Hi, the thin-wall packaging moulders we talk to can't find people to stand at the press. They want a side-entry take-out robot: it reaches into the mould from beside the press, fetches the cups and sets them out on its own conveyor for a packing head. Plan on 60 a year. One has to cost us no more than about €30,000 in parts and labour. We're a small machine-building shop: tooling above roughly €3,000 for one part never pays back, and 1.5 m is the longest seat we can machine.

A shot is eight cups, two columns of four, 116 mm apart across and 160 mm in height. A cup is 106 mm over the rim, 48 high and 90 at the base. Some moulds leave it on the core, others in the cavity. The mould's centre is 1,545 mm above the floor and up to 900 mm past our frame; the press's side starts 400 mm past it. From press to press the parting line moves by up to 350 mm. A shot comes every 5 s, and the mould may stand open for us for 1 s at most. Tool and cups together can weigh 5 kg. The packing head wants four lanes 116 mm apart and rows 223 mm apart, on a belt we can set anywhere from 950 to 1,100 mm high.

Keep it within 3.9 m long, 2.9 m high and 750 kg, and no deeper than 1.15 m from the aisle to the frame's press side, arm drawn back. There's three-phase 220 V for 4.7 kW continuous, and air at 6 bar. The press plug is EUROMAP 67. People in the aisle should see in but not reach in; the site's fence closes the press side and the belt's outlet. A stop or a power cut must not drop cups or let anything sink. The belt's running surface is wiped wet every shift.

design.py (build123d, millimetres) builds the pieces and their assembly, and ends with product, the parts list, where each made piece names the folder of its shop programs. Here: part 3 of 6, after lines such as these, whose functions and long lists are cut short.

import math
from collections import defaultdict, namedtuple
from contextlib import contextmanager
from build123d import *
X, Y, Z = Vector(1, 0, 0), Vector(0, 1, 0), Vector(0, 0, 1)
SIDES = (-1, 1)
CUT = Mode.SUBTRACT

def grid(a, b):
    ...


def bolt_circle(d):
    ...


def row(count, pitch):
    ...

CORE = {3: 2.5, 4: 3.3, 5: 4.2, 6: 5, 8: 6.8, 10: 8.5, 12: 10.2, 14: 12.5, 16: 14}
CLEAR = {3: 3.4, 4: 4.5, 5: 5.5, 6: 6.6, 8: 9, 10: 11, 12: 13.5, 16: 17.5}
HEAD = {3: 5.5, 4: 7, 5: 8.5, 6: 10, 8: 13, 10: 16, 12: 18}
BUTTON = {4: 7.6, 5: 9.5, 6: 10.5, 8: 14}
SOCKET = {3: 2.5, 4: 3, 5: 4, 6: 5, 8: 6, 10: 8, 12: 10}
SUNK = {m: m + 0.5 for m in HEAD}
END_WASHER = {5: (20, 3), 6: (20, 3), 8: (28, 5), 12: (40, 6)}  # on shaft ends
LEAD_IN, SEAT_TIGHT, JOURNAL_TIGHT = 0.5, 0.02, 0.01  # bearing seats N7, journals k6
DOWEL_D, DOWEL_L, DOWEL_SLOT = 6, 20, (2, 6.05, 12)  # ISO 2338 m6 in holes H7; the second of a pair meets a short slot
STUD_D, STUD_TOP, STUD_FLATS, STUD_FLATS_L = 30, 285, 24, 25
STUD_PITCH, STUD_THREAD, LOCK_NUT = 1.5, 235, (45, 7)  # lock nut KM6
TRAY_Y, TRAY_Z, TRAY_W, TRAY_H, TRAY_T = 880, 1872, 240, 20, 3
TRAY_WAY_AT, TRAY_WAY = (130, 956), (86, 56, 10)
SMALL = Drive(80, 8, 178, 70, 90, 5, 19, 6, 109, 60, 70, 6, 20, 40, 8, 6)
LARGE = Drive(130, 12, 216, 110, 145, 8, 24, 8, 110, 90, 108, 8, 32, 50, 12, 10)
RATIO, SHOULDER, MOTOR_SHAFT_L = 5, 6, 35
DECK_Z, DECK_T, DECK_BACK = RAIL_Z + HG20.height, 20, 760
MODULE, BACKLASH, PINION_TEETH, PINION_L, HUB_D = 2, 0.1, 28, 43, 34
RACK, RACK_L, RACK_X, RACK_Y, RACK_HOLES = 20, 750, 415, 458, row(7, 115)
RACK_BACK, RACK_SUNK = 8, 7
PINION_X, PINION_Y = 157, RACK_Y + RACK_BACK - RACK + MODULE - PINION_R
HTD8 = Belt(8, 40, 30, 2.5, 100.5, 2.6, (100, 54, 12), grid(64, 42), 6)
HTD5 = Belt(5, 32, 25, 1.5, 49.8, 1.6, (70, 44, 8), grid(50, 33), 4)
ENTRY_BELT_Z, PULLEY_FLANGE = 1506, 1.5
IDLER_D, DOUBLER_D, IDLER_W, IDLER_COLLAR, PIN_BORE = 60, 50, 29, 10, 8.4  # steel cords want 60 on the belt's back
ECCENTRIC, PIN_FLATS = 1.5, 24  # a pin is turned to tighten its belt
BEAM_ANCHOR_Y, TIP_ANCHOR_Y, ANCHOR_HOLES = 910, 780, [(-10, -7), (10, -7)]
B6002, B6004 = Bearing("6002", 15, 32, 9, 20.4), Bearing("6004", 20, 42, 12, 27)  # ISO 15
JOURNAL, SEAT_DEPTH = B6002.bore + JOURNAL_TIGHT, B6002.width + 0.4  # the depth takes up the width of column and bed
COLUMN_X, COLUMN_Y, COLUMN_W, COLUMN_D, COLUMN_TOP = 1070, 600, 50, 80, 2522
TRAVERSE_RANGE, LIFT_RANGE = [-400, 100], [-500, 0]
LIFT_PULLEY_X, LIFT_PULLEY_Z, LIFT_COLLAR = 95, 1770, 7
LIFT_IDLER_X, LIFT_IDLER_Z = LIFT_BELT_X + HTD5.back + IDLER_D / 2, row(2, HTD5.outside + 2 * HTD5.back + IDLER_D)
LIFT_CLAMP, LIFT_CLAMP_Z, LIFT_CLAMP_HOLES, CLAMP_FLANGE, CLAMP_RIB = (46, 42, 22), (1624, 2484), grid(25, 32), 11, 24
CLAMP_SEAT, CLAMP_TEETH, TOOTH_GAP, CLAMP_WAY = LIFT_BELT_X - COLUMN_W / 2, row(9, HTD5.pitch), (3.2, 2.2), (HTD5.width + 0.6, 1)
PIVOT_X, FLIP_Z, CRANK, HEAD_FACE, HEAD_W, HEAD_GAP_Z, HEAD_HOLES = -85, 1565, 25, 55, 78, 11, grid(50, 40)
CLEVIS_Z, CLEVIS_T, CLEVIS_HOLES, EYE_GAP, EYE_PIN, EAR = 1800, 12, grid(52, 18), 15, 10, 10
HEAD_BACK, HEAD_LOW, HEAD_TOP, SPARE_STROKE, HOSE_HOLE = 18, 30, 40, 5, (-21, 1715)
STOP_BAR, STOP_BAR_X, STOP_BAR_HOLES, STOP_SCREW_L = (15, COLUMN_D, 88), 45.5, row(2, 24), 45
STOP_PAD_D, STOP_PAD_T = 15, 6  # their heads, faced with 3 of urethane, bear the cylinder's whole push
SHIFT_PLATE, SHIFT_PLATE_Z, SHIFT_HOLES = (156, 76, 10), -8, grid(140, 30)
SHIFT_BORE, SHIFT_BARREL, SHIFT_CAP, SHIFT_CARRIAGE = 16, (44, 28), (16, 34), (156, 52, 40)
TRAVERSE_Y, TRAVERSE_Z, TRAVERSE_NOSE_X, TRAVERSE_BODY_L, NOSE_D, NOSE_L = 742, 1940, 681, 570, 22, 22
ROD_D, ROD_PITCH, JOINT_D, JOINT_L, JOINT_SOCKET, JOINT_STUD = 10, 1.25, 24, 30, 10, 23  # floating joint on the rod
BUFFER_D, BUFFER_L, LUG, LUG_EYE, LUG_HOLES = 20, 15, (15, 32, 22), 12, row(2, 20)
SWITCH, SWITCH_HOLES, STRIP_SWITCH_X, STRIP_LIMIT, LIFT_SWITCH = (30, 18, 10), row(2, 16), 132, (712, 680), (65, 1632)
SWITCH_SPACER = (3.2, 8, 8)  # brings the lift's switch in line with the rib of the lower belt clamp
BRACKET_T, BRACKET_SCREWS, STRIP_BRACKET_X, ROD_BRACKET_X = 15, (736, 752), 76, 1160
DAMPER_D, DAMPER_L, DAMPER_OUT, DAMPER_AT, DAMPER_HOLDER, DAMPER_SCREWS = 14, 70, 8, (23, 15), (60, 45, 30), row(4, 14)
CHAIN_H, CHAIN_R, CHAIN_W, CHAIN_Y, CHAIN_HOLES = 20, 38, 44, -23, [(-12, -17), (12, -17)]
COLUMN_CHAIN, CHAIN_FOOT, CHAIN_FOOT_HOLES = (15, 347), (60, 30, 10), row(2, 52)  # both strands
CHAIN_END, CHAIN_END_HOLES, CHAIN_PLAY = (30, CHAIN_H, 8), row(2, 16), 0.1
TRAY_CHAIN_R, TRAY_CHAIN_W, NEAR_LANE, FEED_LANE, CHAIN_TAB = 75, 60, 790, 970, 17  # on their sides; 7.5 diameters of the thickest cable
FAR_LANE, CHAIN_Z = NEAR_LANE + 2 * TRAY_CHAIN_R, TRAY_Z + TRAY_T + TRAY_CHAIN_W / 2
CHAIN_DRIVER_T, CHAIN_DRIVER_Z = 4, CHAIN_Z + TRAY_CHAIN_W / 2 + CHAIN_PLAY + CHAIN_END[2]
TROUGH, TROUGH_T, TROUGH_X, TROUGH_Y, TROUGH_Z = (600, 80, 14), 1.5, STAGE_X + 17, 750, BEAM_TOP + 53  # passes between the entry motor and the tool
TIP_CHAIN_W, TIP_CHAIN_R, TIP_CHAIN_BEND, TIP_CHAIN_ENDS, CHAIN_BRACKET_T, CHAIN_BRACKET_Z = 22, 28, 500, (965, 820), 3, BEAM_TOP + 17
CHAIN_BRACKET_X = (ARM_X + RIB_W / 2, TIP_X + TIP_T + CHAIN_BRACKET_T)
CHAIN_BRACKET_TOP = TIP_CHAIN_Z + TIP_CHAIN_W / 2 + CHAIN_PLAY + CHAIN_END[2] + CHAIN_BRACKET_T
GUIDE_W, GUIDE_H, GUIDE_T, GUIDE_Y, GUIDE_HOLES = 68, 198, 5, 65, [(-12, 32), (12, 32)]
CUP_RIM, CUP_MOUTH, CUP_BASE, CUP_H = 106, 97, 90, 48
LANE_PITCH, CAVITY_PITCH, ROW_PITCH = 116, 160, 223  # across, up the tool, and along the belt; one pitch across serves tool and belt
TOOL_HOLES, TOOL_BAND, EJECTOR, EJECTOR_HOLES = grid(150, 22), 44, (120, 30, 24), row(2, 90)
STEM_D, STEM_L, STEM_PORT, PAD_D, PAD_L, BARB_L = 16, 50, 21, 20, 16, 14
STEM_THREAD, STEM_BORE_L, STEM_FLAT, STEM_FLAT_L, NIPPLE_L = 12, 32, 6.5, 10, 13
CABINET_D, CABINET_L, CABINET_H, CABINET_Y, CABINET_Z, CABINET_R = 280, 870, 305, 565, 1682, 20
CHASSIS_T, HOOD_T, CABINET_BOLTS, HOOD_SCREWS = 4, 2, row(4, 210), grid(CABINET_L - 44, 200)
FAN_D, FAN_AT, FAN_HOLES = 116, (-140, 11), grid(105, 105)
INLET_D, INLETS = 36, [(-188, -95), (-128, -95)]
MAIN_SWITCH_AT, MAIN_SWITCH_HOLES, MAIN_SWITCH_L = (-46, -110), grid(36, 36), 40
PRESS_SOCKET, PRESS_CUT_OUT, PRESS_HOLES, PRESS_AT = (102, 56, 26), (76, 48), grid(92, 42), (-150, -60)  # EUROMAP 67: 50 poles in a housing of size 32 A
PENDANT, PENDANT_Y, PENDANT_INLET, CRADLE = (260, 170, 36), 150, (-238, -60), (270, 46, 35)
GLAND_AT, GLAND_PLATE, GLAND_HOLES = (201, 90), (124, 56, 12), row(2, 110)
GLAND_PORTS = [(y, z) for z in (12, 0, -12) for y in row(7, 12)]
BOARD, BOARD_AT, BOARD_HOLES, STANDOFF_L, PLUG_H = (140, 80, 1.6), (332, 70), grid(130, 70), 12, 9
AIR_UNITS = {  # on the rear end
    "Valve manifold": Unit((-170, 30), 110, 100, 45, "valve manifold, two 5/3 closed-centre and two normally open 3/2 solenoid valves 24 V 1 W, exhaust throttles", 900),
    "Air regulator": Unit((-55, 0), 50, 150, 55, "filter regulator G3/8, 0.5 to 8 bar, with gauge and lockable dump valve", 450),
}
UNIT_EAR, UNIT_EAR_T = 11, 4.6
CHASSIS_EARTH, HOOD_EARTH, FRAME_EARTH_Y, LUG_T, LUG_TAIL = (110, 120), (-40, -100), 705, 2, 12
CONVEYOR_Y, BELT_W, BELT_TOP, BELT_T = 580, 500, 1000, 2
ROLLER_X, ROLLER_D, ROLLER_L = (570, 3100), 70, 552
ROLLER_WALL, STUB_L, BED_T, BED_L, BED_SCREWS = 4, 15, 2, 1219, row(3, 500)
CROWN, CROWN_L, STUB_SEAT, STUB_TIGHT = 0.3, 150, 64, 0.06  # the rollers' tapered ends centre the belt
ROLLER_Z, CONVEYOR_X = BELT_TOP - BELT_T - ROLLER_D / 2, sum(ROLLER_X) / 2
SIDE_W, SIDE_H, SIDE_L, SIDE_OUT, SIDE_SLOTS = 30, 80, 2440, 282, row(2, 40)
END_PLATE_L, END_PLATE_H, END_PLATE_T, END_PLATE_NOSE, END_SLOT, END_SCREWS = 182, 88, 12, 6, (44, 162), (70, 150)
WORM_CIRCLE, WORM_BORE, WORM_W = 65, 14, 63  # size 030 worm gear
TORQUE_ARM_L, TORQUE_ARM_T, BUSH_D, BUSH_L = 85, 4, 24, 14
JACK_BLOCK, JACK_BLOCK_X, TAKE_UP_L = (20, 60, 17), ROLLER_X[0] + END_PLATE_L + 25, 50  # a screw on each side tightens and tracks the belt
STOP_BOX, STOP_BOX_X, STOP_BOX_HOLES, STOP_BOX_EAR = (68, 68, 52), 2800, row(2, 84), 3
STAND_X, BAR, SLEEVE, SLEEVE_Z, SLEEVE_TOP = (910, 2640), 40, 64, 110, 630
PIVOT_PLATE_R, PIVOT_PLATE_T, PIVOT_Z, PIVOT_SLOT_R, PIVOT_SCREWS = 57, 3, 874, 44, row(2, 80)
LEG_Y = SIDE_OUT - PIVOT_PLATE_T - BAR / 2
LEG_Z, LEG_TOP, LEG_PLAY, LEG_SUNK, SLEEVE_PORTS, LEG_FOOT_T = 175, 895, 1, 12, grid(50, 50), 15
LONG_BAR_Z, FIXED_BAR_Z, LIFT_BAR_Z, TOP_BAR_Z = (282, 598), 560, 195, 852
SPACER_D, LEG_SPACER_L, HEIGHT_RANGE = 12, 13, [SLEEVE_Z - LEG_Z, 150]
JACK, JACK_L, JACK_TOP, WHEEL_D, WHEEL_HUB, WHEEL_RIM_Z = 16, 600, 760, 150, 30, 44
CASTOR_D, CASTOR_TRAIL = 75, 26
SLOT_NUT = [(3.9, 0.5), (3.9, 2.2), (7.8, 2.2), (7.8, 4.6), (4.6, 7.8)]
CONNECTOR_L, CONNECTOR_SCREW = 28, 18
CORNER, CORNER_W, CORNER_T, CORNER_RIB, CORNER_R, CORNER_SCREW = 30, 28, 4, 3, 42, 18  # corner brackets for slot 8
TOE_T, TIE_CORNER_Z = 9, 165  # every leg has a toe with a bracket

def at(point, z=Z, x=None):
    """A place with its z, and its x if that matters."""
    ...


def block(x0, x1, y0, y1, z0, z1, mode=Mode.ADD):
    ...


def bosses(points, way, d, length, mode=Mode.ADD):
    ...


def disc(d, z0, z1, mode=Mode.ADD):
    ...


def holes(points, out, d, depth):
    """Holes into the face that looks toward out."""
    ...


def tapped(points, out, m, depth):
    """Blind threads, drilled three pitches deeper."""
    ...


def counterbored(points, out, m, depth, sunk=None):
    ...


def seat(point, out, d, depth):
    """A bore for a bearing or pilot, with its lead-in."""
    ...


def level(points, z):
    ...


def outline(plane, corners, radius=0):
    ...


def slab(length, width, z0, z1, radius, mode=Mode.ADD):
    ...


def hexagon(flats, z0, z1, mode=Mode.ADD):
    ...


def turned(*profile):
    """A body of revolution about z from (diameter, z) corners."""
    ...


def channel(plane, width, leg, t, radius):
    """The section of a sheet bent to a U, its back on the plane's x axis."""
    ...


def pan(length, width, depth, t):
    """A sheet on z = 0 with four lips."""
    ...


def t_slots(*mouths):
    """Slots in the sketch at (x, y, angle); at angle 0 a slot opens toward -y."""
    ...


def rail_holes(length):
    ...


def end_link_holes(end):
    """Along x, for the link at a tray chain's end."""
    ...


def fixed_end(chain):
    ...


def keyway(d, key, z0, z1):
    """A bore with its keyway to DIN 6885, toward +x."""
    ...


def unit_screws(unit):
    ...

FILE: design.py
def make_hood():
    """Origin: the middle of its outer face."""
    with BuildPart() as p:
        extrude(channel(Plane((0, 0, 0), x_dir=Z, z_dir=Y), CABINET_H, CABINET_D - CHASSIS_T - 1, HOOD_T, CABINET_R - HOOD_T), CABINET_L / 2, both=True)
        holes([(0, y, z) for y, z in HOOD_SCREWS + [HOOD_EARTH]], -X, CLEAR[4], HOOD_T)
    return p.part


def make_cradle():
    """The pocket in which the pendant stands."""
    with BuildPart() as p:
        pan(*CRADLE, HOOD_T)
    return p.part


def make_interface_board():
    with BuildPart() as p:
        block(-BOARD[0] / 2, BOARD[0] / 2, -BOARD[1] / 2, BOARD[1] / 2, 0, BOARD[2])
        holes(level(BOARD_HOLES, BOARD[2]), Z, 3.2, BOARD[2])
    return p.part


# ---------------------------------------------------------------- conveyor

def make_conveyor_rail():
    """Along x, its outer face toward -y."""
    w, h = SIDE_W / 2, SIDE_H / 2
    with BuildPart() as p:
        with BuildSketch(Plane.YZ):
            RectangleRounded(SIDE_W, SIDE_H, 2)
            t_slots(*[(-w, z, -90) for z in SIDE_SLOTS], (w, SIDE_SLOTS[1], 90), (0, -h, 0))
            for y, z, width, height in ((0, 0, 24, 17), (0, 34.3, 24, 6), (4.5, -19.8, 15, 16.5), (0, 20, 6, 17)):
                with Locations((y, z)):
                    RectangleRounded(width, height, 1, mode=CUT)
        extrude(amount=SIDE_L / 2, both=True)
    return p.part


def make_slider_bed():
    """Lies on its back: the belt runs on z = 0."""
    width, drop = 2 * (SIDE_OUT - SIDE_W), ROLLER_D / 2 - SIDE_SLOTS[1]
    with BuildPart() as p:
        extrude(channel(Plane.YZ, width, drop + 12, BED_T, BED_T), BED_L / 2, both=True)
        for s in SIDES:
            holes([(x, s * width / 2, drop) for x in BED_SCREWS], Y * s, CLEAR[6], BED_T)
    return p.part


def make_end_plate():
    """Its inner face on z = 0, the roller's axis at the origin, the slots toward -x."""
    r = END_PLATE_H / 2
    with BuildPart() as p:
        with BuildSketch():
            with Locations((END_PLATE_NOSE, 0)):
                Circle(r)
                Rectangle(END_PLATE_L + END_PLATE_NOSE, END_PLATE_H, align=(Align.MAX, Align.CENTER))
            with Locations(*[(-sum(END_SLOT) / 2, y) for y in SIDE_SLOTS]):
                SlotOverall(END_SLOT[1] - END_SLOT[0], CLEAR[6], mode=CUT)
        extrude(amount=END_PLATE_T)
        seat((0, 0, 0), -Z, B6002.outside - SEAT_TIGHT, SEAT_DEPTH)
        holes([(0, 0, 0)], -Z, B6002.outside - 5, END_PLATE_T)
    return p.part


def make_drive_plate():
    with BuildPart() as p:
        add(make_end_plate())
        holes([(-TORQUE_ARM_L, 0, 0)], -Z, 8, END_PLATE_T)
    return p.part


def make_jack_block():
    length, width, t = JACK_BLOCK
    with BuildPart() as p:
        slab(length, width, 0, t, 2)
        holes([(0, y, t) for y in SIDE_SLOTS], Z, CLEAR[6], t)
        holes([(length / 2, 0, t / 2)], X, 6, length)
    return p.part


def make_roller_tube():
    """Crowned, with a seat for a stub bored in each end."""
    end = ROLLER_L / 2
    half = [(ROLLER_D, end - CROWN_L), (ROLLER_D - 2 * CROWN, end), (STUB_SEAT + 2 * LEAD_IN, end), (STUB_SEAT, end - LEAD_IN), (STUB_SEAT, end - STUB_L), (ROLLER_D - 2 * ROLLER_WALL, end - STUB_L)]
    with BuildPart() as p:
        turned(*half, *[(d, -z) for d, z in half[::-1]])
    return p.part


STUB_SHOULDER = SIDE_OUT - ROLLER_L / 2
DRIVE_STUB_END = STUB_SHOULDER + END_PLATE_T + BUSH_L + WORM_W - 0.5
KEY, KEY_DEPTH, KEY_L, KEY_Z = 5, 3, 20, DRIVE_STUB_END - 9.5  # DIN 6885 A


def roller_stub(*journal):
    """Origin: at the tube's end."""
    d = STUB_SEAT + STUB_TIGHT
    with BuildPart() as p:
        turned((0, -STUB_L), (d - 2, -STUB_L), (d, 1 - STUB_L), (d, 0), (B6002.bore + 4, 0), (B6002.bore + 4, STUB_SHOULDER), (JOURNAL, STUB_SHOULDER), *journal)
    return p.part


def make_roller_stub():
    end = STUB_SHOULDER + B6002.width
    return roller_stub((JOURNAL, end - LEAD_IN), (JOURNAL - 2 * LEAD_IN, end), (0, end))


def make_drive_stub():
    step, hub, eased, d = STUB_SHOULDER + B6002.width + 1, STUB_SHOULDER + END_PLATE_T + BUSH_L, B6002.bore - 0.1, WORM_BORE - 0.02
    with BuildPart() as p:
        add(roller_stub((JOURNAL, step), (eased, step + LEAD_IN), (eased, hub - 2), (d, hub - 1), (d, DRIVE_STUB_END - LEAD_IN), (d - 2 * LEAD_IN, DRIVE_STUB_END), (0, DRIVE_STUB_END)))
        with BuildSketch(Plane.YZ.offset(WORM_BORE / 2 - KEY_DEPTH)):
            with Locations((0, KEY_Z + KEY_L / 2)):
                SlotOverall(2 * KEY_L, KEY, rotation=90)
        extrude(amount=KEY, mode=CUT)
        tapped([(0, 0, DRIVE_STUB_END)], Z, 5, 12)
    return p.part


def slotted_square(side):
    RectangleRounded(side, side, 3)
    t_slots((0, -side / 2, 0), (side / 2, 0, 90), (0, side / 2, 180), (-side / 2, 0, -90))


def bar(length, tapped_ends=False):
    """Profile 40 x 40, slot 8, along z about its middle."""
    with BuildPart() as p:
        with BuildSketch():
            slotted_square(BAR)
            Circle(CORE[8] / 2, mode=CUT)
            with Locations(*grid(28.5, 28.5)):
                RectangleRounded(6.5, 6.5, 1, mode=CUT)
        extrude(amount=length / 2, both=True)
        for s in SIDES if tapped_ends else ():
            holes([(0, 0, s * length / 2)], Z * s, 8, 22)
    return p.part


def make_long_bar():
    return bar(STAND_X[1] - STAND_X[0] - SLEEVE)


def make_top_bar():
    return bar(2 * LEG_Y - BAR, tapped_ends=True)


def make_fixed_bar():
    with BuildPart() as p:
        add(bar(2 * LEG_Y - SLEEVE))
        holes([(0, BAR / 2, 0)], Y, CLEAR[JACK], BAR)
    return p.part


def make_lifting_bar():
    with BuildPart() as p:
        add(bar(2 * (LEG_Y - LEG_SPACER_L) - BAR, tapped_ends=True))
        holes([(0, BAR / 2, 0)], Y, CLEAR[JACK], BAR)
    return p.part


def make_inner_leg():
    middle = (LEG_Z + LEG_TOP) / 2
    with BuildPart() as p:
        add(bar(LEG_TOP - LEG_Z))
        counterbored([(0, -BAR / 2, z - middle) for z in (LIFT_BAR_Z, TOP_BAR_Z)], -Y, 8, BAR, LEG_SUNK)
    return p.part


SLIT_W, SLIT_END = SPACER_D + 2, LIFT_BAR_Z + HEIGHT_RANGE[1] + SPACER_D / 2 - SLEEVE_Z


def make_outer_leg():
    """Stands on z = 0; the lifting bar's spacer runs in the slit toward +y."""
    with BuildPart() as p:
        with BuildSketch():
            slotted_square(SLEEVE)
            RectangleRounded(BAR + LEG_PLAY, BAR + LEG_PLAY, 2, mode=CUT)
            with Locations(*SLEEVE_PORTS):
                Circle(CORE[6] / 2, mode=CUT)
        extrude(amount=SLEEVE_TOP - SLEEVE_Z)
        holes(level(SLEEVE_PORTS, 0), -Z, 6, 16)
        with BuildSketch(Plane.XZ):
            SlotOverall(2 * SLIT_END, SLIT_W, rotation=90)
        extrude(amount=-SLEEVE, mode=CUT)
    return p.part


def make_leg_foot():
    """Its toe, toward +x, carries a corner bracket."""
    w, toe = SLEEVE / 2, SLEEVE / 2 + CORNER
    with BuildPart() as p:
        extrude(outline(Plane.XY, [(-w, -w), (w, -w), (toe, -CORNER_W / 2), (toe, CORNER_W / 2), (w, w), (-w, w)]), LEG_FOOT_T)
        fillet(p.edges().filter_by(Axis.Z).group_by(Axis.X)[0], 3)
        block(w, toe, -w, w, TOE_T, LEG_FOOT_T, CUT)
        counterbored(level(SLEEVE_PORTS, 0), -Z, 6, LEG_FOOT_T)
        holes([(0, 0, 0)], -Z, 12, LEG_FOOT_T)
        holes([(w + CORNER_SCREW, 0, 0)], -Z, 6, TOE_T)
    return p.part


def make_pivot_plate():
    """Origin: its outer face, at the pivot; the flange points to +y."""
    top, r, t = ROLLER_Z - SIDE_H / 2 - PIVOT_Z, PIVOT_PLATE_R, PIVOT_PLATE_T
    with BuildPart() as p:
        extrude(channel(Plane((0, SIDE_W, top), x_dir=-Y, z_dir=X), 2 * SIDE_W, top, t, t), r, both=True)
        block(-r, r, SIDE_W - 3, 2 * SIDE_W, 0, top, CUT)
        with BuildSketch(Plane.XZ):
            Circle(r)
            Rectangle(2 * r, r, align=(Align.CENTER, Align.MIN), mode=CUT)
            with BuildLine(mode=Mode.PRIVATE):
                arc = CenterArc((0, 0), PIVOT_SLOT_R, 195, 150)
            SlotArc(arc, CLEAR[6], mode=CUT)
        extrude(amount=-t)
        holes([(0, 0, 0)], -Y, CLEAR[6], t)
        holes([(x, SIDE_W / 2, top) for x in PIVOT_SCREWS], Z, CLEAR[6], t)
    return p.part


# ---------------------------------------------------------------- bought parts

def make_screw(m, length):
    with BuildPart() as p:
        turned((0, -length), (m - 0.8, -length), (m, 0.4 - length), (m, 0), (HEAD[m], 0), (HEAD[m], 0.9 * m), (HEAD[m] - 0.2 * m, m), (0, m))
        hexagon(SOCKET[m], 0.45 * m, m, CUT)
    return p.part


def make_button_screw(m, length):
    with BuildPart() as p:
        turned((0, -length), (m - 0.8, -length), (m, 0.4 - length), (m, 0), (BUTTON[m], 0), (BUTTON[m], 0.1 * m), (0.8 * BUTTON[m], 0.35 * m), (0.8 * m, 0.55 * m), (0, 0.55 * m))
        hexagon(0.62 * m, 0.15 * m, m, CUT)
    return p.part


def make_set_screw(m, length):
    with BuildPart() as p:
        turned((0, -length), (m - 1.2, -length), (m, 0.6 - length), (m, 0), (0, 0))
        hexagon(m / 2, -m / 2, 0, CUT)
    return p.part


def make_stop_screw():
    with BuildPart() as p:
        add(make_set_screw(8, STOP_SCREW_L))
        disc(STOP_PAD_D, -STOP_SCREW_L, STOP_PAD_T - STOP_SCREW_L)
    return p.part


def make_hexagon_bolt(m, length, flats, head):
    with BuildPart() as p:
        turned((0, -length), (m - 1.2, -length), (m, 0.6 - length), (m, 0), (0, 0))
        hexagon(flats, 0, head)
    return p.part


def make_shoulder_screw():
    grip = EAR + EYE_GAP
    with BuildPart() as p:
        turned((0, -grip - 13), (8, -grip - 13), (8, -grip), (EYE_PIN - 0.04, -grip), (EYE_PIN - 0.04, 0), (16, 0), (16, 7), (0, 7))
        hexagon(5, 3, 7, CUT)
    return p.part


def make_nut(d, flats, height):
    with BuildPart() as p:
        hexagon(flats, 0, height)
        disc(d, 0, height, CUT)
    return p.part


def make_lock_nut():
    """Slotted, to DIN 981."""
    d, height = LOCK_NUT
    with BuildPart() as p:
        add(make_washer(STUD_D, d, height))
        with PolarLocations(d / 2, 4):
            Box(4, 5, 2 * height, mode=CUT)
    return p.part


def make_dowel():
    with BuildPart() as p:
        turned((0, 0), (DOWEL_D - 1.2, 0), (DOWEL_D, 0.6), (DOWEL_D, DOWEL_L - 0.6), (DOWEL_D - 1.2, DOWEL_L), (0, DOWEL_L))
    return p.part


def make_washer(bore, outside, height):
    with BuildPart() as p:
        disc(outside, 0, height)
        disc(bore, 0, height, CUT)
    return p.part


def make_inner_ring(bearing):
    return make_washer(bearing.bore, bearing.inner, bearing.width)


def make_outer_ring(bearing):
    """With balls and seals."""
    with BuildPart() as p:
        add(make_washer(bearing.inner + 0.1, bearing.outside, bearing.width))
        disc(bearing.outside - 5, 0, 0.3, CUT)
        disc(bearing.outside - 5, bearing.width - 0.3, bearing.width, CUT)
    return p.part


def rail_section(guide, play=0.0):
    w, h = guide.width / 2 + play, guide.rail_h
    half = [(w, 0), (w, 4), (w - 2.5, 6.5), (w - 2.5, h - 7.5), (w, h - 5), (w, h - 1.5), (w - 1.5, h + play)]
    return outline(Plane.YZ, half + [(-y, z) for y, z in half[::-1]])


def make_guide_rail(guide, length):
    with BuildPart() as p:
        extrude(rail_section(guide), length / 2, both=True)
        mouths = [(x, 0, guide.rail_h) for x in rail_holes(length)]
        holes(mouths, Z, guide.clear, guide.rail_h)
        holes(mouths, Z, HEAD[guide.screw] + 1, guide.sunk)
    return p.part


def make_guide_block(guide):
    """Origin: on the rail's seat."""
    half, w = guide.block_l / 2, guide.block_w / 2
    with BuildPart() as p:
        block(-0.66 * half, 0.66 * half, -w, w, 4.5, guide.height)
        block(-half, half, 0.5 - w, w - 0.5, 4.5, guide.height - 1)
        extrude(rail_section(guide, 0.04), half, both=True, mode=CUT)
        holes(level(guide.holes, guide.height), Z, guide.screw, guide.screw + 1)
    return p.part


def make_rack():
    """Its screws on the x axis, teeth toward -y."""
    tip, pitch, slope = RACK_BACK - RACK, math.pi * MODULE, math.tan(math.radians(20))
    mouth, floor, first = pitch / 4 + MODULE * slope, pitch / 4 - 1.25 * MODULE * slope, (PINION_X - RACK_X + RACK_L / 2) % pitch - RACK_L / 2
    gaps = [first + k * pitch for k in range(int(RACK_L / pitch) + 1)]
    teeth = [(x + dx, tip + dy) for x in gaps if abs(x) < RACK_L / 2 - mouth for dx, dy in ((-mouth, 0), (-floor, 2.25 * MODULE), (floor, 2.25 * MODULE), (mouth, 0))]
    with BuildPart() as p:
        extrude(outline(Plane.XY, [(-RACK_L / 2, tip), *teeth, (RACK_L / 2, tip), (RACK_L / 2, RACK_BACK), (-RACK_L / 2, RACK_BACK)]), RACK)
        counterbored([(x, 0, RACK) for x in RACK_HOLES], Z, 5, RACK, RACK_SUNK)
    return p.part


def motor_sockets(drive):
    """Mouths of the power and the encoder socket."""
    return [(-drive.square / 2 - 12, 0, drive.length - z) for z in (48, 14)]


def make_stator(drive):
    """Housing, winding, bearings and encoder; the flange on z = 0."""
    s, body = drive.square, drive.length - 26
    with BuildPart() as p:
        slab(s - 2, s - 2, drive.flange, body, 4)
        with BuildSketch():
            with Locations(*grid(s, s)):
                RectangleRounded(0.38 * s, 0.38 * s, 5)
        extrude(amount=body, mode=CUT)
        slab(s, s, 0, drive.flange, 5)
        turned((0, body), (s - 6, body), (s - 6, drive.length - 3), (s - 12, drive.length), (0, drive.length))
        disc(drive.pilot, -3, 0)
        bosses(motor_sockets(drive), X, 18, 20)
        holes(level(bolt_circle(drive.circle), drive.flange), Z, CLEAR[drive.screw], drive.flange)
        disc(drive.shaft + 1.1, -3, body + 10, CUT)
        disc(s / 2 + 1, 19.9, 0.6 * body + 0.1, CUT)
    return p.part


def make_rotor(drive):
    body = drive.length - 26
    with BuildPart() as p:
        disc(drive.shaft, -MOTOR_SHAFT_L, -5)
        disc(drive.shaft + 1, -5, body + 8)
        disc(drive.square / 2, 20, 0.6 * body)
        block(0, drive.shaft / 2 + 2.5, -drive.shaft_key / 2, drive.shaft_key / 2, 2 - MOTOR_SHAFT_L, -8)
    return p.part


CARRIER_Z = (12, 50)  # the planet carrier in its housing


def make_reducer_housing(drive):
    """The output face on z = 0."""
    s, top = drive.square, drive.gear_l
    with BuildPart() as p:
        if drive is SMALL:
            disc(s, 0, 7)
            slab(s, s, 7, 57, 3)
        else:
            slab(115, 115, 0, 85, 45)
        disc(drive.pilot, 50, top - 12)
        slab(s, s, top - 12, top, 4)
        disc(drive.out_pilot - 0.02, -4, 0)
        disc(drive.pilot + 0.04, top - 4, top, CUT)
        disc(drive.out_d + 8.1, -4, CARRIER_Z[0], CUT)
        disc(drive.out_pilot - 3, CARRIER_Z[0] - 0.1, CARRIER_Z[1] + 0.1, CUT)
        disc(drive.shaft + 16.1, CARRIER_Z[1], top, CUT)
        disc(drive.shaft + 25, 59.9, 68.1, CUT)
        holes(level(bolt_circle(drive.circle), top), Z, drive.screw, 12)
        holes(level(bolt_circle(drive.out_circle), 0), -Z, drive.out_screw, 18)
    return p.part

def make_reducer_output(drive):
    with BuildPart() as p:
        disc(drive.out_d - 0.02, -drive.out_l, -SHOULDER)
        disc(drive.out_d + 8, -SHOULDER, CARRIER_Z[0])
        disc(drive.out_pilot - 4, *CARRIER_Z)
        block(0, drive.out_d / 2 + 2.5, 0.01 - drive.key / 2, drive.key / 2 - 0.01, 3 - drive.out_l, -SHOULDER - 4)
        holes([(0, 0, -drive.out_l)], -Z, drive.end_screw, 22)
    return p.part


def make_reducer_input(drive):
    with BuildPart() as p:
        disc(drive.shaft + 16, CARRIER_Z[1] + 0.5, drive.gear_l - 5)
        disc(drive.shaft + 24, 60, 68)
        keyway(drive.shaft, drive.shaft_key, drive.gear_l - MOTOR_SHAFT_L - 1, drive.gear_l)
    return p.part


def make_pulley(belt, drive, middle):
    """Its hub against the shaft's shoulder on z = 0, the belt's middle at that depth below."""
    w, r = belt.width / 2 + 0.5, belt.outside / 2
    with BuildPart() as p:
        with BuildSketch(Plane.XY.offset(-middle)):
            Circle(r)
            with PolarLocations(r - 0.3 * belt.groove, belt.teeth):
                Circle(belt.groove, mode=CUT)
        extrude(amount=w, both=True)
        for z in (-middle - w - PULLEY_FLANGE, w - middle):
            disc(belt.outside + 6, z, z + PULLEY_FLANGE)
        disc(drive.out_d + 14, -middle, 0)
        keyway(drive.out_d, drive.key, -2 * middle, 0)
        disc(drive.out_d + 10, -2 * middle, SHOULDER - drive.out_l - 1, CUT)
    return p.part


def make_belt_loop(centres, d, thickness, width):
    """Along x about its middle, on wheels about z."""
    with BuildPart() as p:
        with BuildSketch():
            SlotCenterToCenter(centres, d + 2 * thickness)
            SlotCenterToCenter(centres, d, mode=CUT)
        extrude(amount=width / 2, both=True)
    return p.part


def make_lift_belt():
    """What lies on the column, along x."""
    span, (tooth, deep) = LIFT_CLAMP_Z[1] - LIFT_CLAMP_Z[0], TOOTH_GAP
    with BuildPart() as p:
        block(-LIFT_CLAMP[0] / 2, span + LIFT_CLAMP[0] / 2, -HTD5.width / 2, HTD5.width / 2, 0, HTD5.back)
        with Locations(*[(end + x, 0) for end in (0, span) for x in CLAMP_TEETH]):  # the teeth that lie in the clamps
            Box(tooth - 0.1, HTD5.width, deep - 0.1, align=(Align.CENTER, Align.CENTER, Align.MAX))
    return p.part


def make_lift_belt_loop():
    """Round the pulley at the origin and a quarter of each idler."""
    r, t, reach = HTD5.outside / 2, HTD5.back, LIFT_PULLEY_X - LIFT_IDLER_X
    with BuildPart() as p:
        with BuildSketch():
            with Locations(*[(-reach, y) for y in LIFT_IDLER_Z]):
                Circle(IDLER_D / 2 + t)
                Circle(IDLER_D / 2, mode=CUT)
            with Locations((-reach, 0)):
                Rectangle(IDLER_D / 2 - 0.2, 2 * LIFT_IDLER_Z[1], align=(Align.MAX, Align.CENTER), mode=Mode.INTERSECT)
            Circle(r + t)
            Rectangle(reach, 2 * (r + t), align=(Align.MAX, Align.CENTER))
            Circle(r, mode=CUT)
            Rectangle(reach, 2 * r, align=(Align.MAX, Align.CENTER), mode=CUT)
        extrude(amount=HTD5.width / 2, both=True)
    return p.part


def make_clamp_plate(belt):
    length, width, t = belt.clamp
    w = belt.width / 2 + 0.5
    with BuildPart() as p:
        slab(length, width, 0, t, 2)
        block(-length, length, -w, w, 0, belt.back, CUT)
        bosses([(x, -w, belt.back + 0.3 * belt.groove) for x in row(int(length / belt.pitch) - 1, belt.pitch)], Y, 2 * belt.groove, 2 * w, CUT)
        holes(level(belt.clamp_holes, t), Z, CLEAR[belt.screw], t)
    return p.part


def make_chain(width, radius, near, far):
    """From one end at the origin up z, over toward +y and down again."""
    h, w = CHAIN_H / 2, width / 2

    def band(half):
        with BuildSketch(Plane.YZ) as sketch:
            with Locations((radius, near)):
                Circle(radius + half)
                Circle(radius - half, mode=CUT)
                Rectangle(4 * radius, 2 * radius, align=(Align.CENTER, Align.MAX), mode=CUT)
            for y, length in ((0, near), (2 * radius, far)):
                with Locations((y, near)):
                    Rectangle(2 * half, length, align=(Align.CENTER, Align.MAX))
        return sketch.sketch

    gaps = [Pos(0, y, near - z) for y, length in ((0, near), (2 * radius, far)) for z in range(20, int(length) - 8, 20)]
    links = round(math.pi * radius / 20)
    gaps += [Pos(0, radius, near) * Rot(180 * (k + 0.5) / links, 0, 0) * Pos(0, radius, 0) for k in range(links)]
    with BuildPart() as p:
        extrude(band(h), w, both=True)
        extrude(band(h - 2), w - 3, both=True, mode=CUT)
        with Locations(*gaps):
            Box(width - 8, CHAIN_H + 2, 1.5, mode=CUT)
    return p.part


def make_column_chain():
    with BuildPart() as p:
        add(make_chain(CHAIN_W, CHAIN_R, *COLUMN_CHAIN))
        block(-CHAIN_W / 2, CHAIN_W / 2, -CHAIN_H / 2 - 14, -CHAIN_H / 2, 0, 3)
        holes(level(CHAIN_HOLES, 3), Z, CLEAR[4], 3)
    return p.part


def make_tray_chain(chain):
    """Lies on its side toward +x, where its fixed end has a tab."""
    w, end, y = TRAY_CHAIN_W / 2, chain.near - chain.far, 2 * TRAY_CHAIN_R - CHAIN_TAB
    with BuildPart() as p:
        add(make_chain(TRAY_CHAIN_W, TRAY_CHAIN_R, chain.near, chain.far))
        block(w - 3, w, y - 7, 2 * TRAY_CHAIN_R, end, end + CHAIN_END[0])
        holes([(w, y, z) for z in end_link_holes(end)], X, CLEAR[4], 3)
    return p.part


def make_tip_chain():
    return make_chain(TIP_CHAIN_W, TIP_CHAIN_R, *[y + CHAIN_END[0] / 2 - TIP_CHAIN_BEND for y in TIP_CHAIN_ENDS])


def make_chain_end():
    length, width, t = CHAIN_END
    with BuildPart() as p:
        slab(length, width, 0, t, 2)
        holes([(x, 0, t) for x in CHAIN_END_HOLES], Z, 4, t)
    return p.part


def make_chain_foot():
    """The fixed end link of the column's chain."""
    length, width, t = CHAIN_FOOT
    w = CHAIN_W / 2 + CHAIN_PLAY
    with BuildPart() as p:
        slab(length, width, 0, t, 2)
        block(-w, w, -width, width, GUIDE_Y - CHAIN_Y - 2 * CHAIN_R - CHAIN_H / 2 - CHAIN_PLAY, t, CUT)
        holes([(x, 0, t) for x in CHAIN_FOOT_HOLES], Z, 4, t)
    return p.part


def make_traverse_barrel():
    """Its front shoulder on z = 0, the rod toward +z."""
    with BuildPart() as p:
        disc(27, -TRAVERSE_BODY_L, 0)
        disc(NOSE_D, -TRAVERSE_BODY_L - NOSE_L, NOSE_L)
        for z in (-TRAVERSE_BODY_L, -22):
            disc(30, z, z + 22)
            bosses([(0, 0, z + 11)], X, 11, 24)
        disc(25, 27 - TRAVERSE_BODY_L, -27, CUT)
        disc(ROD_D + 0.1, -27, NOSE_L, CUT)
    return p.part


ROD_END = ROD_BRACKET_X - BRACKET_T / 2 - JOINT_L + JOINT_SOCKET - 1 - TRAVERSE_NOSE_X


def make_traverse_rod():
    """As it stands in its barrel."""
    piston = -27 - TRAVERSE_RANGE[1]
    with BuildPart() as p:
        disc(24.9, piston - 16, piston)
        disc(ROD_D, piston, ROD_END)
    return p.part


def make_floating_joint():
    """Its stud toward -z."""
    with BuildPart() as p:
        disc(ROD_D, -JOINT_STUD, 0)
        disc(JOINT_D, 0, JOINT_L - 8)
        hexagon(17, JOINT_L - 8, JOINT_L)
        disc(ROD_D, JOINT_L - JOINT_SOCKET, JOINT_L, CUT)
    return p.part


FLIP_EYES, FLIP_PORT = CLEVIS_Z - FLIP_Z - CRANK, 31


def eye(z0, z1):
    """An eye about y at z0, with its shank toward z1."""
    w = EYE_GAP / 2 - 0.2
    bosses([(0, -w, z0)], Y, 24, 2 * w)
    block(-9, 9, -w, w, z0, z1)
    holes([(0, w, z0)], Y, EYE_PIN + 0.02, 2 * w)


def make_flip_barrel():
    """Hangs from its eye at the origin."""
    with BuildPart() as p:
        eye(0, -22)
        disc(42, -150, -22)
        for z in (-150, -47):
            disc(46, z, z + 25)
            bosses([(0, 0, z + 12)], X, 10, FLIP_PORT)
        disc(40, -121 - SPARE_STROKE, SPARE_STROKE - 55, CUT)
        disc(16.1, -150, -121, CUT)
    return p.part


def make_flip_rod():
    with BuildPart() as p:
        disc(39.9, -71, -55)
        disc(16, 46 - FLIP_EYES, -71)
        eye(-FLIP_EYES, 48 - FLIP_EYES)
    return p.part


SHIFT_HALF, SHIFT_MIDDLE = LANE_PITCH + SHIFT_CARRIAGE[0] / 2, CONVEYOR_Y - COLUMN_Y  # between the barrel's caps


def make_shift_barrel():
    """Along x, under the tool's back at the origin; both ports are in the cap toward -x."""
    (width, height), (cap, cap_h) = SHIFT_BARREL, SHIFT_CAP
    ends = [SHIFT_MIDDLE + s * SHIFT_HALF for s in SIDES]
    with BuildPart() as p:
        block(*ends, -width / 2, width / 2, -height, 0)
        holes([(ends[1], 0, -SHIFT_BORE)], X, SHIFT_BORE, 2 * SHIFT_HALF)
        block(*ends, -2, 2, -height, -SHIFT_BORE, CUT)
        for s, end in zip(SIDES, ends):
            block(end, end + s * cap, -width / 2, width / 2, -cap_h, 0)
        holes(level(TOOL_HOLES, 0), Z, 6, 11)
    return p.part


def make_shift_carriage():
    (length, width, height), (barrel_w, barrel_h) = SHIFT_CARRIAGE, SHIFT_BARREL
    with BuildPart() as p:
        block(-length / 2, length / 2, -width / 2, width / 2, -height, -barrel_h / 2)
        block(-length, length, -barrel_w / 2 - 0.05, barrel_w / 2 + 0.05, -barrel_h - 0.05, 0, CUT)
        block(-20, 20, -1.9, 1.9, -height, -SHIFT_BORE)
        bosses([(-length / 3, 0, -SHIFT_BORE)], X, SHIFT_BORE - 0.1, 2 * length / 3)
        holes(level(SHIFT_HOLES, -height), -Z, 5, 11)
    return p.part


def make_buffer():
    with BuildPart() as p:
        turned((0, -10), (6, -10), (6, 0), (BUFFER_D, 0), (BUFFER_D, BUFFER_L - 3), (BUFFER_D - 5, BUFFER_L), (0, BUFFER_L))
    return p.part


def make_shock_absorber():
    with BuildPart() as p:
        turned((0, -DAMPER_L), (DAMPER_D, -DAMPER_L), (DAMPER_D, -1), (DAMPER_D - 2, 0), (0, 0))
        hexagon(6, -DAMPER_L, 5 - DAMPER_L, CUT)
    return p.part


def make_home_switch():
    with BuildPart() as p:
        slab(SWITCH[0], SWITCH[1], 0, SWITCH[2], 1.5)
        holes([(x, 0, SWITCH[2]) for x in SWITCH_HOLES], Z, CLEAR[3], SWITCH[2])
        holes([(x, 0, SWITCH[2]) for x in SWITCH_HOLES], Z, 6, SUNK[3])
    return p.part


def make_suction_pad():
    with BuildPart() as p:
        turned((3, -NIPPLE_L), (6, -NIPPLE_L), (6, 0), (12, 0), (12, 5), (18, 8), (12, 11), (PAD_D, PAD_L), (PAD_D - 3, PAD_L), (8, 12), (3, 12))
    return p.part


def make_hose_fitting():
    with BuildPart() as p:
        turned((2, -4), (5, -4), (5, 0), (9, 0), (9, BARB_L), (2, BARB_L))
    return p.part


def make_earth_lug():
    """With its serrated washer."""
    with BuildPart() as p:
        add(make_washer(4.3, 9, LUG_T))
        block(3, LUG_TAIL + 2, -2, 2, 0, LUG_T)
    return p.part


def make_ejector(valves):
    length, width, height = EJECTOR
    with BuildPart() as p:
        slab(length, width, 0, height, 3)
        for x in row(valves, 14):
            block(x - 5, x + 5, 3 - width / 2, width / 2 - 3, height, height + 10)
        counterbored([(x, 0, height) for x in EJECTOR_HOLES], Z, 4, height, 4)
    return p.part


def make_unit(unit):
    """A cased unit on z = 0 with an ear at each end, a raised front and cooling slots."""
    w, h = unit.width / 2, unit.height / 2
    with BuildPart() as p:
        slab(unit.width, unit.height, 0, unit.depth - 8, 2)
        block(5 - w, w - 5, 6 - h, h - 6, unit.depth - 8, unit.depth)
        slab(20, unit.height + 2 * UNIT_EAR, 0, UNIT_EAR_T, 2)
        holes(level(unit_screws(unit), UNIT_EAR_T), Z, CLEAR[4], UNIT_EAR_T)
        with Locations(*[(s * w, y, unit.depth / 2) for s in SIDES for y in row(int(unit.height / 16), 12)]):
            Box(4, 4, unit.depth / 2, mode=CUT)
    return p.part


def make_valve_manifold():
    unit = AIR_UNITS["Valve manifold"]
    with BuildPart() as p:
        slab(unit.width, unit.height, 0, 24, 2)
        for x in row(4, 24):
            block(x - 9, x + 9, -44, 44, 24, unit.depth)
        slab(20, unit.height + 2 * UNIT_EAR, 0, UNIT_EAR_T, 2)
        holes(level(unit_screws(unit), UNIT_EAR_T), Z, CLEAR[4], UNIT_EAR_T)
    return p.part


def make_air_regulator():
    unit = AIR_UNITS["Air regulator"]
    with BuildPart() as p:
        slab(unit.width, 44, 0, unit.depth, 4)
        bosses([(0, -unit.height / 2, 28)], Y, 40, unit.height / 2)
        bosses([(0, 0, 28)], Y, 32, unit.height / 2 - 10)
        disc(36, unit.depth, unit.depth + 14)
        slab(20, unit.height + 2 * UNIT_EAR, 0, UNIT_EAR_T, 2)
        holes(level(unit_screws(unit), UNIT_EAR_T), Z, CLEAR[4], UNIT_EAR_T)
    return p.part


def make_fan():
    """Its guard on z = 0."""
    with BuildPart() as p:
        slab(120, 120, 0, 25, 5)
        disc(FAN_D - 2, 0, 25, CUT)
        with BuildSketch():
            for r in range(52, 20, -7):
                Circle(r)
                Circle(r - 2, mode=CUT)
            Rectangle(FAN_D, 4)
            Rectangle(4, FAN_D)
        extrude(amount=2)
        disc(42, 0, 23)
        with PolarLocations(36, 7), Locations((0, 0, 13)):
            Box(36, 26, 1.5, rotation=(35, 0, 0))
        holes(level(FAN_HOLES, 0), -Z, 4, 12)
    return p.part


def make_socket(poles):
    """A panel socket, its flange on z = 0."""
    with BuildPart() as p:
        turned((0, -30), (INLET_D, -30), (INLET_D, 0), (INLET_D + 4, 0), (INLET_D + 4, 1.5), (INLET_D - 5, 1.5), (INLET_D - 5, -12), (0, -12))
        with Locations((0, 0, -12)), PolarLocations(11, poles):
            Cylinder(1, 16)
    return p.part


def make_press_socket():
    """Bulkhead housing with its locking lever, the flange on z = 0."""
    (length, width, height), (hole_l, hole_w) = PRESS_SOCKET, PRESS_CUT_OUT
    with BuildPart() as p:
        slab(length, width, 0, UNIT_EAR_T, 4)
        slab(hole_l + 6, width, 0, height, 4)
        slab(hole_l - 2, hole_w - 2, -16, 0, 3)
        slab(hole_l, hole_w, height - 6, height, 3, CUT)
        holes([(x, y, height - 6) for x in row(10, 6) for y in row(5, 8)], Z, 2, 8)
        for s in SIDES:
            block(s * (hole_l / 2 + 3), s * (hole_l / 2 + 9), -14, 14, 12, height + 6)
        holes(level(PRESS_HOLES, UNIT_EAR_T), Z, CLEAR[4], UNIT_EAR_T)
    return p.part


def make_main_switch():
    """Behind a wall on z = 0, with its shaft through it."""
    with BuildPart() as p:
        slab(48, 48, -MAIN_SWITCH_L, 0, 3)
        disc(12, 0, CHASSIS_T + 8)
        holes(level(MAIN_SWITCH_HOLES, 0), Z, 4, 10)
    return p.part


def make_switch_knob():
    with BuildPart() as p:
        disc(40, CHASSIS_T + 0.5, CHASSIS_T + 12)
        slab(12, 38, CHASSIS_T + 12, CHASSIS_T + 30, 4)
        disc(12, 0, CHASSIS_T + 8, CUT)
        holes([(6, 10, CHASSIS_T + 21)], X, 7, 12)
    return p.part


def make_gland_plate():
    length, width, t = GLAND_PLATE
    with BuildPart() as p:
        slab(length, width, 0, t, 6)
        holes(level(GLAND_PORTS, t), Z, 10.5, t)
        counterbored([(x, 0, t) for x in GLAND_HOLES], Z, 4, t)
    return p.part


def make_edge_guard():
    """Lines the cables' way through the tray."""
    length, width, r = TRAY_WAY
    with BuildPart() as p:
        slab(length, width, 0, TRAY_T, r)
        for z in (-1, TRAY_T):
            slab(length + 6, width + 6, z, z + 1, r + 3)
        slab(length - 3, width - 3, -1, TRAY_T + 1, r - 1.5, CUT)
    return p.part


def stop_button(x, y, z):
    bosses([(x, y, z)], Z, 22, 12)
    bosses([(x, y, z + 12)], Z, 40, 12)


def make_pendant():
    """Touch screen, emergency stop, enabling switch on its upper edge and the lead's sleeve; its back on z = 0."""
    length, height, t = PENDANT
    with BuildPart() as p:
        slab(length, height, 0, t, 16)
        block(-105, 50, -45, 45, t - 1.5, t, CUT)
        stop_button(95, 48, t)
        bosses([(95, y, t) for y in (-30, 0)], Z, 20, 4)
        block(-100, -40, height / 2, height / 2 + 5, 8, 24)
        bosses([(-length / 2, 0, t / 2)], -X, 16, 20)
    return p.part


def make_stop_box():
    length, width, height = STOP_BOX
    with BuildPart() as p:
        slab(length, width, 0, height, 6)
        slab(2 * STOP_BOX_HOLES[1] + 16, 20, 0, STOP_BOX_EAR, 4)
        stop_button(0, 0, height)
        holes([(x, 0, STOP_BOX_EAR) for x in STOP_BOX_HOLES], Z, CLEAR[6], STOP_BOX_EAR)
    return p.part


def make_gearmotor():
    """Its flange on z = 0, the motor toward -y."""
    with BuildPart() as p:
        extrude(outline(Plane.XY, [(-40, -42), (57, -42), (57, 42), (-40, 42)], 10), WORM_W)
        bosses([(30, -42, 46)], -Y, 56, 16)
        bosses([(30, -58, 46)], -Y, 88, 165)
        block(5, 55, -150, -90, 80, 112)
        disc(25.1, 0, WORM_W, CUT)
        disc(46, 19.9, 43.1, CUT)
        holes(level(bolt_circle(WORM_CIRCLE), 0), -Z, 6, 13)
    return p.part


def make_gearmotor_hub():
    with BuildPart() as p:
        disc(25, 0, WORM_W)
        disc(45, 20, 43)
        keyway(WORM_BORE, KEY, 0, WORM_W)
    return p.part


def make_torque_arm():
    """Under the gearmotor's flange on z = 0, its rubber bush toward +x."""
    with BuildPart() as p:
        disc(WORM_CIRCLE + 15, -TORQUE_ARM_T, 0)
        block(0, TORQUE_ARM_L, -BUSH_D / 2, BUSH_D / 2, -TORQUE_ARM_T, 0)
        bosses([(TORQUE_ARM_L, 0, 0)], -Z, BUSH_D, BUSH_L)
        holes([(TORQUE_ARM_L, 0, 0)], Z, 8.2, BUSH_L)
        holes([(0, 0, 0)], Z, 50, TORQUE_ARM_T)
        holes(level(bolt_circle(WORM_CIRCLE), 0), Z, CLEAR[6], TORQUE_ARM_T)
    return p.part


def make_key():
    with BuildPart() as p:
        with BuildSketch(Plane.YZ):
            SlotOverall(KEY_L, KEY, rotation=90)
        extrude(amount=KEY)
    return p.part


def slot_nut_section(plane):
    return outline(plane, [(w, -d) for w, d in SLOT_NUT] + [(-w, -d) for w, d in SLOT_NUT[::-1]])


def make_slot_nut():
    """In a slot along x under the face z = 0."""
    with BuildPart() as p:
        extrude(slot_nut_section(Plane.YZ), 8, both=True)
        holes([(0, 0, 0)], Z, 6, 9)
    return p.part


def make_connector():
    """An inside corner: one leg in a slot under z = 0, the other in a slot behind x = 0."""
    neck, deep = SLOT_NUT[0], SLOT_NUT[-1][1]
    with BuildPart() as p:
        extrude(slot_nut_section(Plane.YZ), CONNECTOR_L)
        extrude(slot_nut_section(Plane((0, 0, -deep), x_dir=-Y, z_dir=Z)), CONNECTOR_L + deep)
        block(-2, 0, -neck[0], neck[0], -deep, -neck[1])
        holes([(CONNECTOR_SCREW, 0, 0)], Z, 6, 9)
        holes([(0, 0, CONNECTOR_SCREW)], X, 6, 9)
    return p.part


def make_corner_bracket():
    """Stands on z = 0 with its back on x = 0, a hollow rib on either side."""
    t = CORNER_T
    with BuildPart() as p:
        with BuildSketch(Plane.XZ):
            with BuildLine():
                Polyline((t, CORNER), (0, CORNER), (0, 0), (CORNER, 0), (CORNER, t))
                RadiusArc((CORNER, t), (t, CORNER), CORNER_R)
            make_face()
        extrude(amount=CORNER_W / 2, both=True)
        block(t, CORNER, CORNER_RIB - CORNER_W / 2, CORNER_W / 2 - CORNER_RIB, t, CORNER, CUT)
        holes([(CORNER_SCREW, 0, t)], Z, CLEAR[6], t)
        holes([(t, 0, CORNER_SCREW)], X, CLEAR[6], t)
    return p.part


CASTOR_H = SLEEVE_Z - LEG_FOOT_T


def make_castor_fork():
    """Origin: on the floor under its stem."""
    axle = CASTOR_D / 2
    with BuildPart() as p:
        extrude(outline(Plane.XZ, [(-24, 84), (CASTOR_TRAIL - 12, axle - 10), (CASTOR_TRAIL + 10, axle - 10), (28, 84)], 4), 17, both=True)
        block(-40, 60, -14, 14, 0, 80, CUT)
        extrude(outline(Plane.XZ, [(20, 80), (38, 80), (56, 102), (53, 104), (36, 84), (20, 84)]), 12, both=True)
        disc(50, 84, CASTOR_H)
        disc(12, CASTOR_H, SLEEVE_Z - 0.5)
        bosses([(CASTOR_TRAIL, -21, axle)], Y, 10, 42)
    return p.part


def make_castor_wheel():
    with BuildPart() as p:
        disc(CASTOR_D, -12.5, 12.5)
        fillet(p.edges().filter_by(GeomType.CIRCLE), 5)
        disc(24, -13.9, 13.9)
        disc(10.1, -14, 14, CUT)
    return p.part


def make_hand_wheel():
    r = WHEEL_D / 2 - 8
    with BuildPart() as p:
        disc(34, 0, WHEEL_HUB)
        with Locations((0, 0, WHEEL_RIM_Z)):
            Torus(r, 8)
        for angle in (30, 150, 270):
            extrude(outline(Plane.XZ.rotated((0, 0, angle)), [(10, 10), (r, WHEEL_RIM_Z - 4), (r, WHEEL_RIM_Z + 1), (10, 20)]), 5, both=True)
        disc(JACK, 0, WHEEL_HUB, CUT)
    return p.part


def make_jack_screw():
    with BuildPart() as p:
        disc(JACK, -JACK_L, 0)
    return p.part


def make_cup():
    with BuildPart() as p:
        turned((0, CUP_H), (CUP_BASE, CUP_H), (CUP_MOUTH, 2), (CUP_RIM, 2), (CUP_RIM, 0), (CUP_MOUTH - 1.2, 0), (CUP_BASE - 1.4, CUP_H - 0.8), (0, CUP_H - 0.8))
    return p.part


# ---------------------------------------------------------------- where each copy goes, in the order of assembly

PLACES, BODIES, JOINS, ORDER = defaultdict(list), defaultdict(list), [], []
BENCHES = [ORDER]


def copy_of(piece, body, place):
    PLACES[piece].append(place if isinstance(place, Location) else Pos(*place))
    BODIES[body].append(f"{piece}-{len(PLACES[piece])}")
    return BODIES[body][-1]


def step(copies, way, travel, **how):
    BENCHES[-1].append({"put": list(copies), **((how or {"from": tuple(way), "travel": travel}) if BENCHES[-1] else {})})
    return copies


def put(piece, body, places, way=Z, travel=80, **how):
    return step([copy_of(piece, body, place) for place in places], way, travel, **how)


def put_unit(place, parts, way, travel=80):
    """The parts of one bought unit, as {piece: body}."""
    return step([copy_of(piece, body, place) for piece, body in parts.items()], way, travel)


@contextmanager
def group(name, way=Z, travel=150, **how):
    BENCHES.append([])
    yield
    steps = BENCHES.pop()
    step([f"@{name}"], way, travel, **how)
    BENCHES[-1].insert(-1, {"group": name, "steps": steps})


def screws(body, points, out, m, length, sunk=0, kind="Screw"):
    """Screws on moving links and turning parts go in with medium thread locker."""
    return put(f"{kind} M{m}x{length}", body, [at(Vector(p) - out * sunk, out) for p in points], out, length + sunk + 2)


def on(place, pattern, z=0):
    """A hole pattern of a piece, as points of the product."""
    return [(place * Pos(x, y, z)).position for x, y in pattern]


def up(place):
    return Vector(*(round(v) for v in place.z_axis.direction))


def join(how, these, those):
    """Pair by pair, or one to all."""
    JOINS.extend([a, b, how] for a, b in zip(these * len(those) if len(these) == 1 else these, those * len(these) if len(those) == 1 else those))


def fit_bearing(bearing, place, way, shaft_body, housing_body):
    return put_unit(place, {f"Bearing {bearing.name} inner ring": shaft_body, f"Bearing {bearing.name} outer ring": housing_body}, way, 40)


def fit_rails(piece, guide, length, body, places):
    out = up(places[0])
    put(piece, body, places, out, 40)
    screws(body, [p for place in places for p in on(place, [(x, 0) for x in rail_holes(length)], guide.rail_h)], out, guide.screw, 16, guide.sunk)


def fit_drive(drive, axis, body, place, grip, screw_l):
    """Reducer and servo on a plate whose face is at place."""
    size, out = f"Reducer {drive.square}", up(place)
    put_unit(place, {f"{size} housing": body, f"{size} output": f"{axis} wheel", f"{size} input": f"{axis} rotor"}, out)
    screws(body, on(place, bolt_circle(drive.out_circle), -grip), -out, drive.out_screw, screw_l)
    flange = place * Pos(0, 0, drive.gear_l)
    put_unit(flange, {f"{axis.title()} stator": body, f"{axis.title()} rotor": f"{axis} rotor"}, out, 50)
    screws(body, on(flange, bolt_circle(drive.circle), drive.flange), out, drive.screw, 20 if drive is LARGE else 16)


def fit_wheel(piece, drive, axis, reducer, depth, face):
    """A pinion or pulley on the reducer's keyed shaft, drawn against its shoulder."""
    body, out, washer = f"{axis} wheel", -up(reducer), END_WASHER[drive.end_screw][1]
    put(piece, body, [reducer * Pos(0, 0, -depth)], out, 60)
    put(f"End washer M{drive.end_screw}", body, [reducer * Pos(0, 0, -face - washer)], out, 40)
    screws(body, on(reducer, [(0, 0)], -face - washer), out, drive.end_screw, 30 if face > drive.out_l + 5 else 25)


def build_idler(piece, bearing, width, body, carrier, place):
    wheel, out = put(piece, body, [place]), up(place)
    _, lower = fit_bearing(bearing, place, -out, carrier, body)
    put(f"Bearing spacer {bearing.bore}", carrier, [place * Pos(0, 0, bearing.width)], out, width)
    _, upper = fit_bearing(bearing, place * Pos(0, 0, width - bearing.width), out, carrier, body)
    join("press", wheel, [lower, upper])


def fit_idler(piece, body, carrier, place, pin="Idler pin", collar=IDLER_COLLAR, eccentric=ECCENTRIC):
    out, top = up(place), collar + IDLER_W
    put(pin, carrier, [place], out, 40)
    with group(body, out, 45):
        build_idler(piece, B6002, IDLER_W, body, carrier, place * Pos(0, 0, collar))
    put("Heavy washer", carrier, [place * Pos(eccentric, 0, top)], out, 20)
    screws(carrier, on(place, [(eccentric, 0)], top + 4), out, 8, 55)


def fit_lug(body, place):
    put("Stop lug", body, [place], up(place), 30)
    screws(body, on(place, [(0, y) for y in LUG_HOLES], LUG[2]), up(place), 5, 25, SUNK[5])


def fit_buffer(body, point, out):
    put("Buffer", body, [at(point, out)], out, 12)


def fit_switch(body, place, piece="Home switch", raised=False):
    if raised:
        put("Switch spacer", body, [place * Pos(x, 0, 0) for x in SWITCH_HOLES], up(place), 20)
        place = place * Pos(0, 0, SWITCH_SPACER[2])
    put(piece, body, [place], up(place), 20)
    screws(body, on(place, [(x, 0) for x in SWITCH_HOLES], SWITCH[2]), up(place), 3, 20 if raised else 12, SUNK[3])


def fit_clamp(belt, body, place):
    put(f"Clamp plate {belt.pitch}M", body, [place], up(place), 15)
    screws(body, on(place, belt.clamp_holes, belt.clamp[2]), up(place), belt.screw, 25 if belt is HTD8 else 16)


def fit_anchor(piece, thickness, body, place, screw_l):
    put(piece, body, [place], up(place), 30)
    screws(body, on(place, ANCHOR_HOLES, thickness), up(place), 6, screw_l, SUNK[6])


def fit_chain_end(body, place, grip):
    """Under a strip whose underside is at place."""
    put("Chain end", body, [place * Pos(0, 0, -CHAIN_END[2])], -Z, 20)
    screws(body, on(place, [(x, 0) for x in CHAIN_END_HOLES], grip), Z, 4, 10)


def fit_tray_chain(piece, chain, body):
    put(piece, "frame", [at((chain.x, NEAR_LANE, CHAIN_Z), X, -Z)], Z, 200)
    screws("frame", [(x, FAR_LANE - CHAIN_TAB, TRAY_Z + TRAY_T + 3) for x in end_link_holes(fixed_end(chain))], Z, 4, 6)
    middle = chain.x + CHAIN_END[0] / 2
    with group(f"{body} chain driver", Z, 150):
        put("Chain driver", body, [(middle, DECK_BACK, CHAIN_DRIVER_Z)])
        fit_chain_end(body, Pos(middle, NEAR_LANE, CHAIN_DRIVER_Z), CHAIN_DRIVER_T)
    screws(body, [(x, DECK_BACK + CHAIN_DRIVER_T, DECK_Z + DECK_T / 2) for x in end_link_holes(chain.x)], Y, 5, 16)


def fit_chain_bracket(piece, body, k):
    x, y, t = CHAIN_BRACKET_X[k], TIP_CHAIN_ENDS[k], CHAIN_BRACKET_T
    with group(f"{body} chain bracket", X, 60):
        put(piece, body, [at((x, y, CHAIN_BRACKET_TOP), -Z, Y * -SIDES[k])])
        fit_chain_end(body, at((TROUGH_X + SIDES[k] * TIP_CHAIN_R, y, CHAIN_BRACKET_TOP - t), Z, Y), t)
    screws(body, [(x if k else x + t, y + u, CHAIN_BRACKET_Z) for u in CHAIN_END_HOLES], X, 5, 12)


def fit_unit(piece, unit, place):
    put(piece, "frame", [place], up(place), 40)
    screws("frame", on(place, unit_screws(unit), UNIT_EAR_T), up(place), 4, 8)
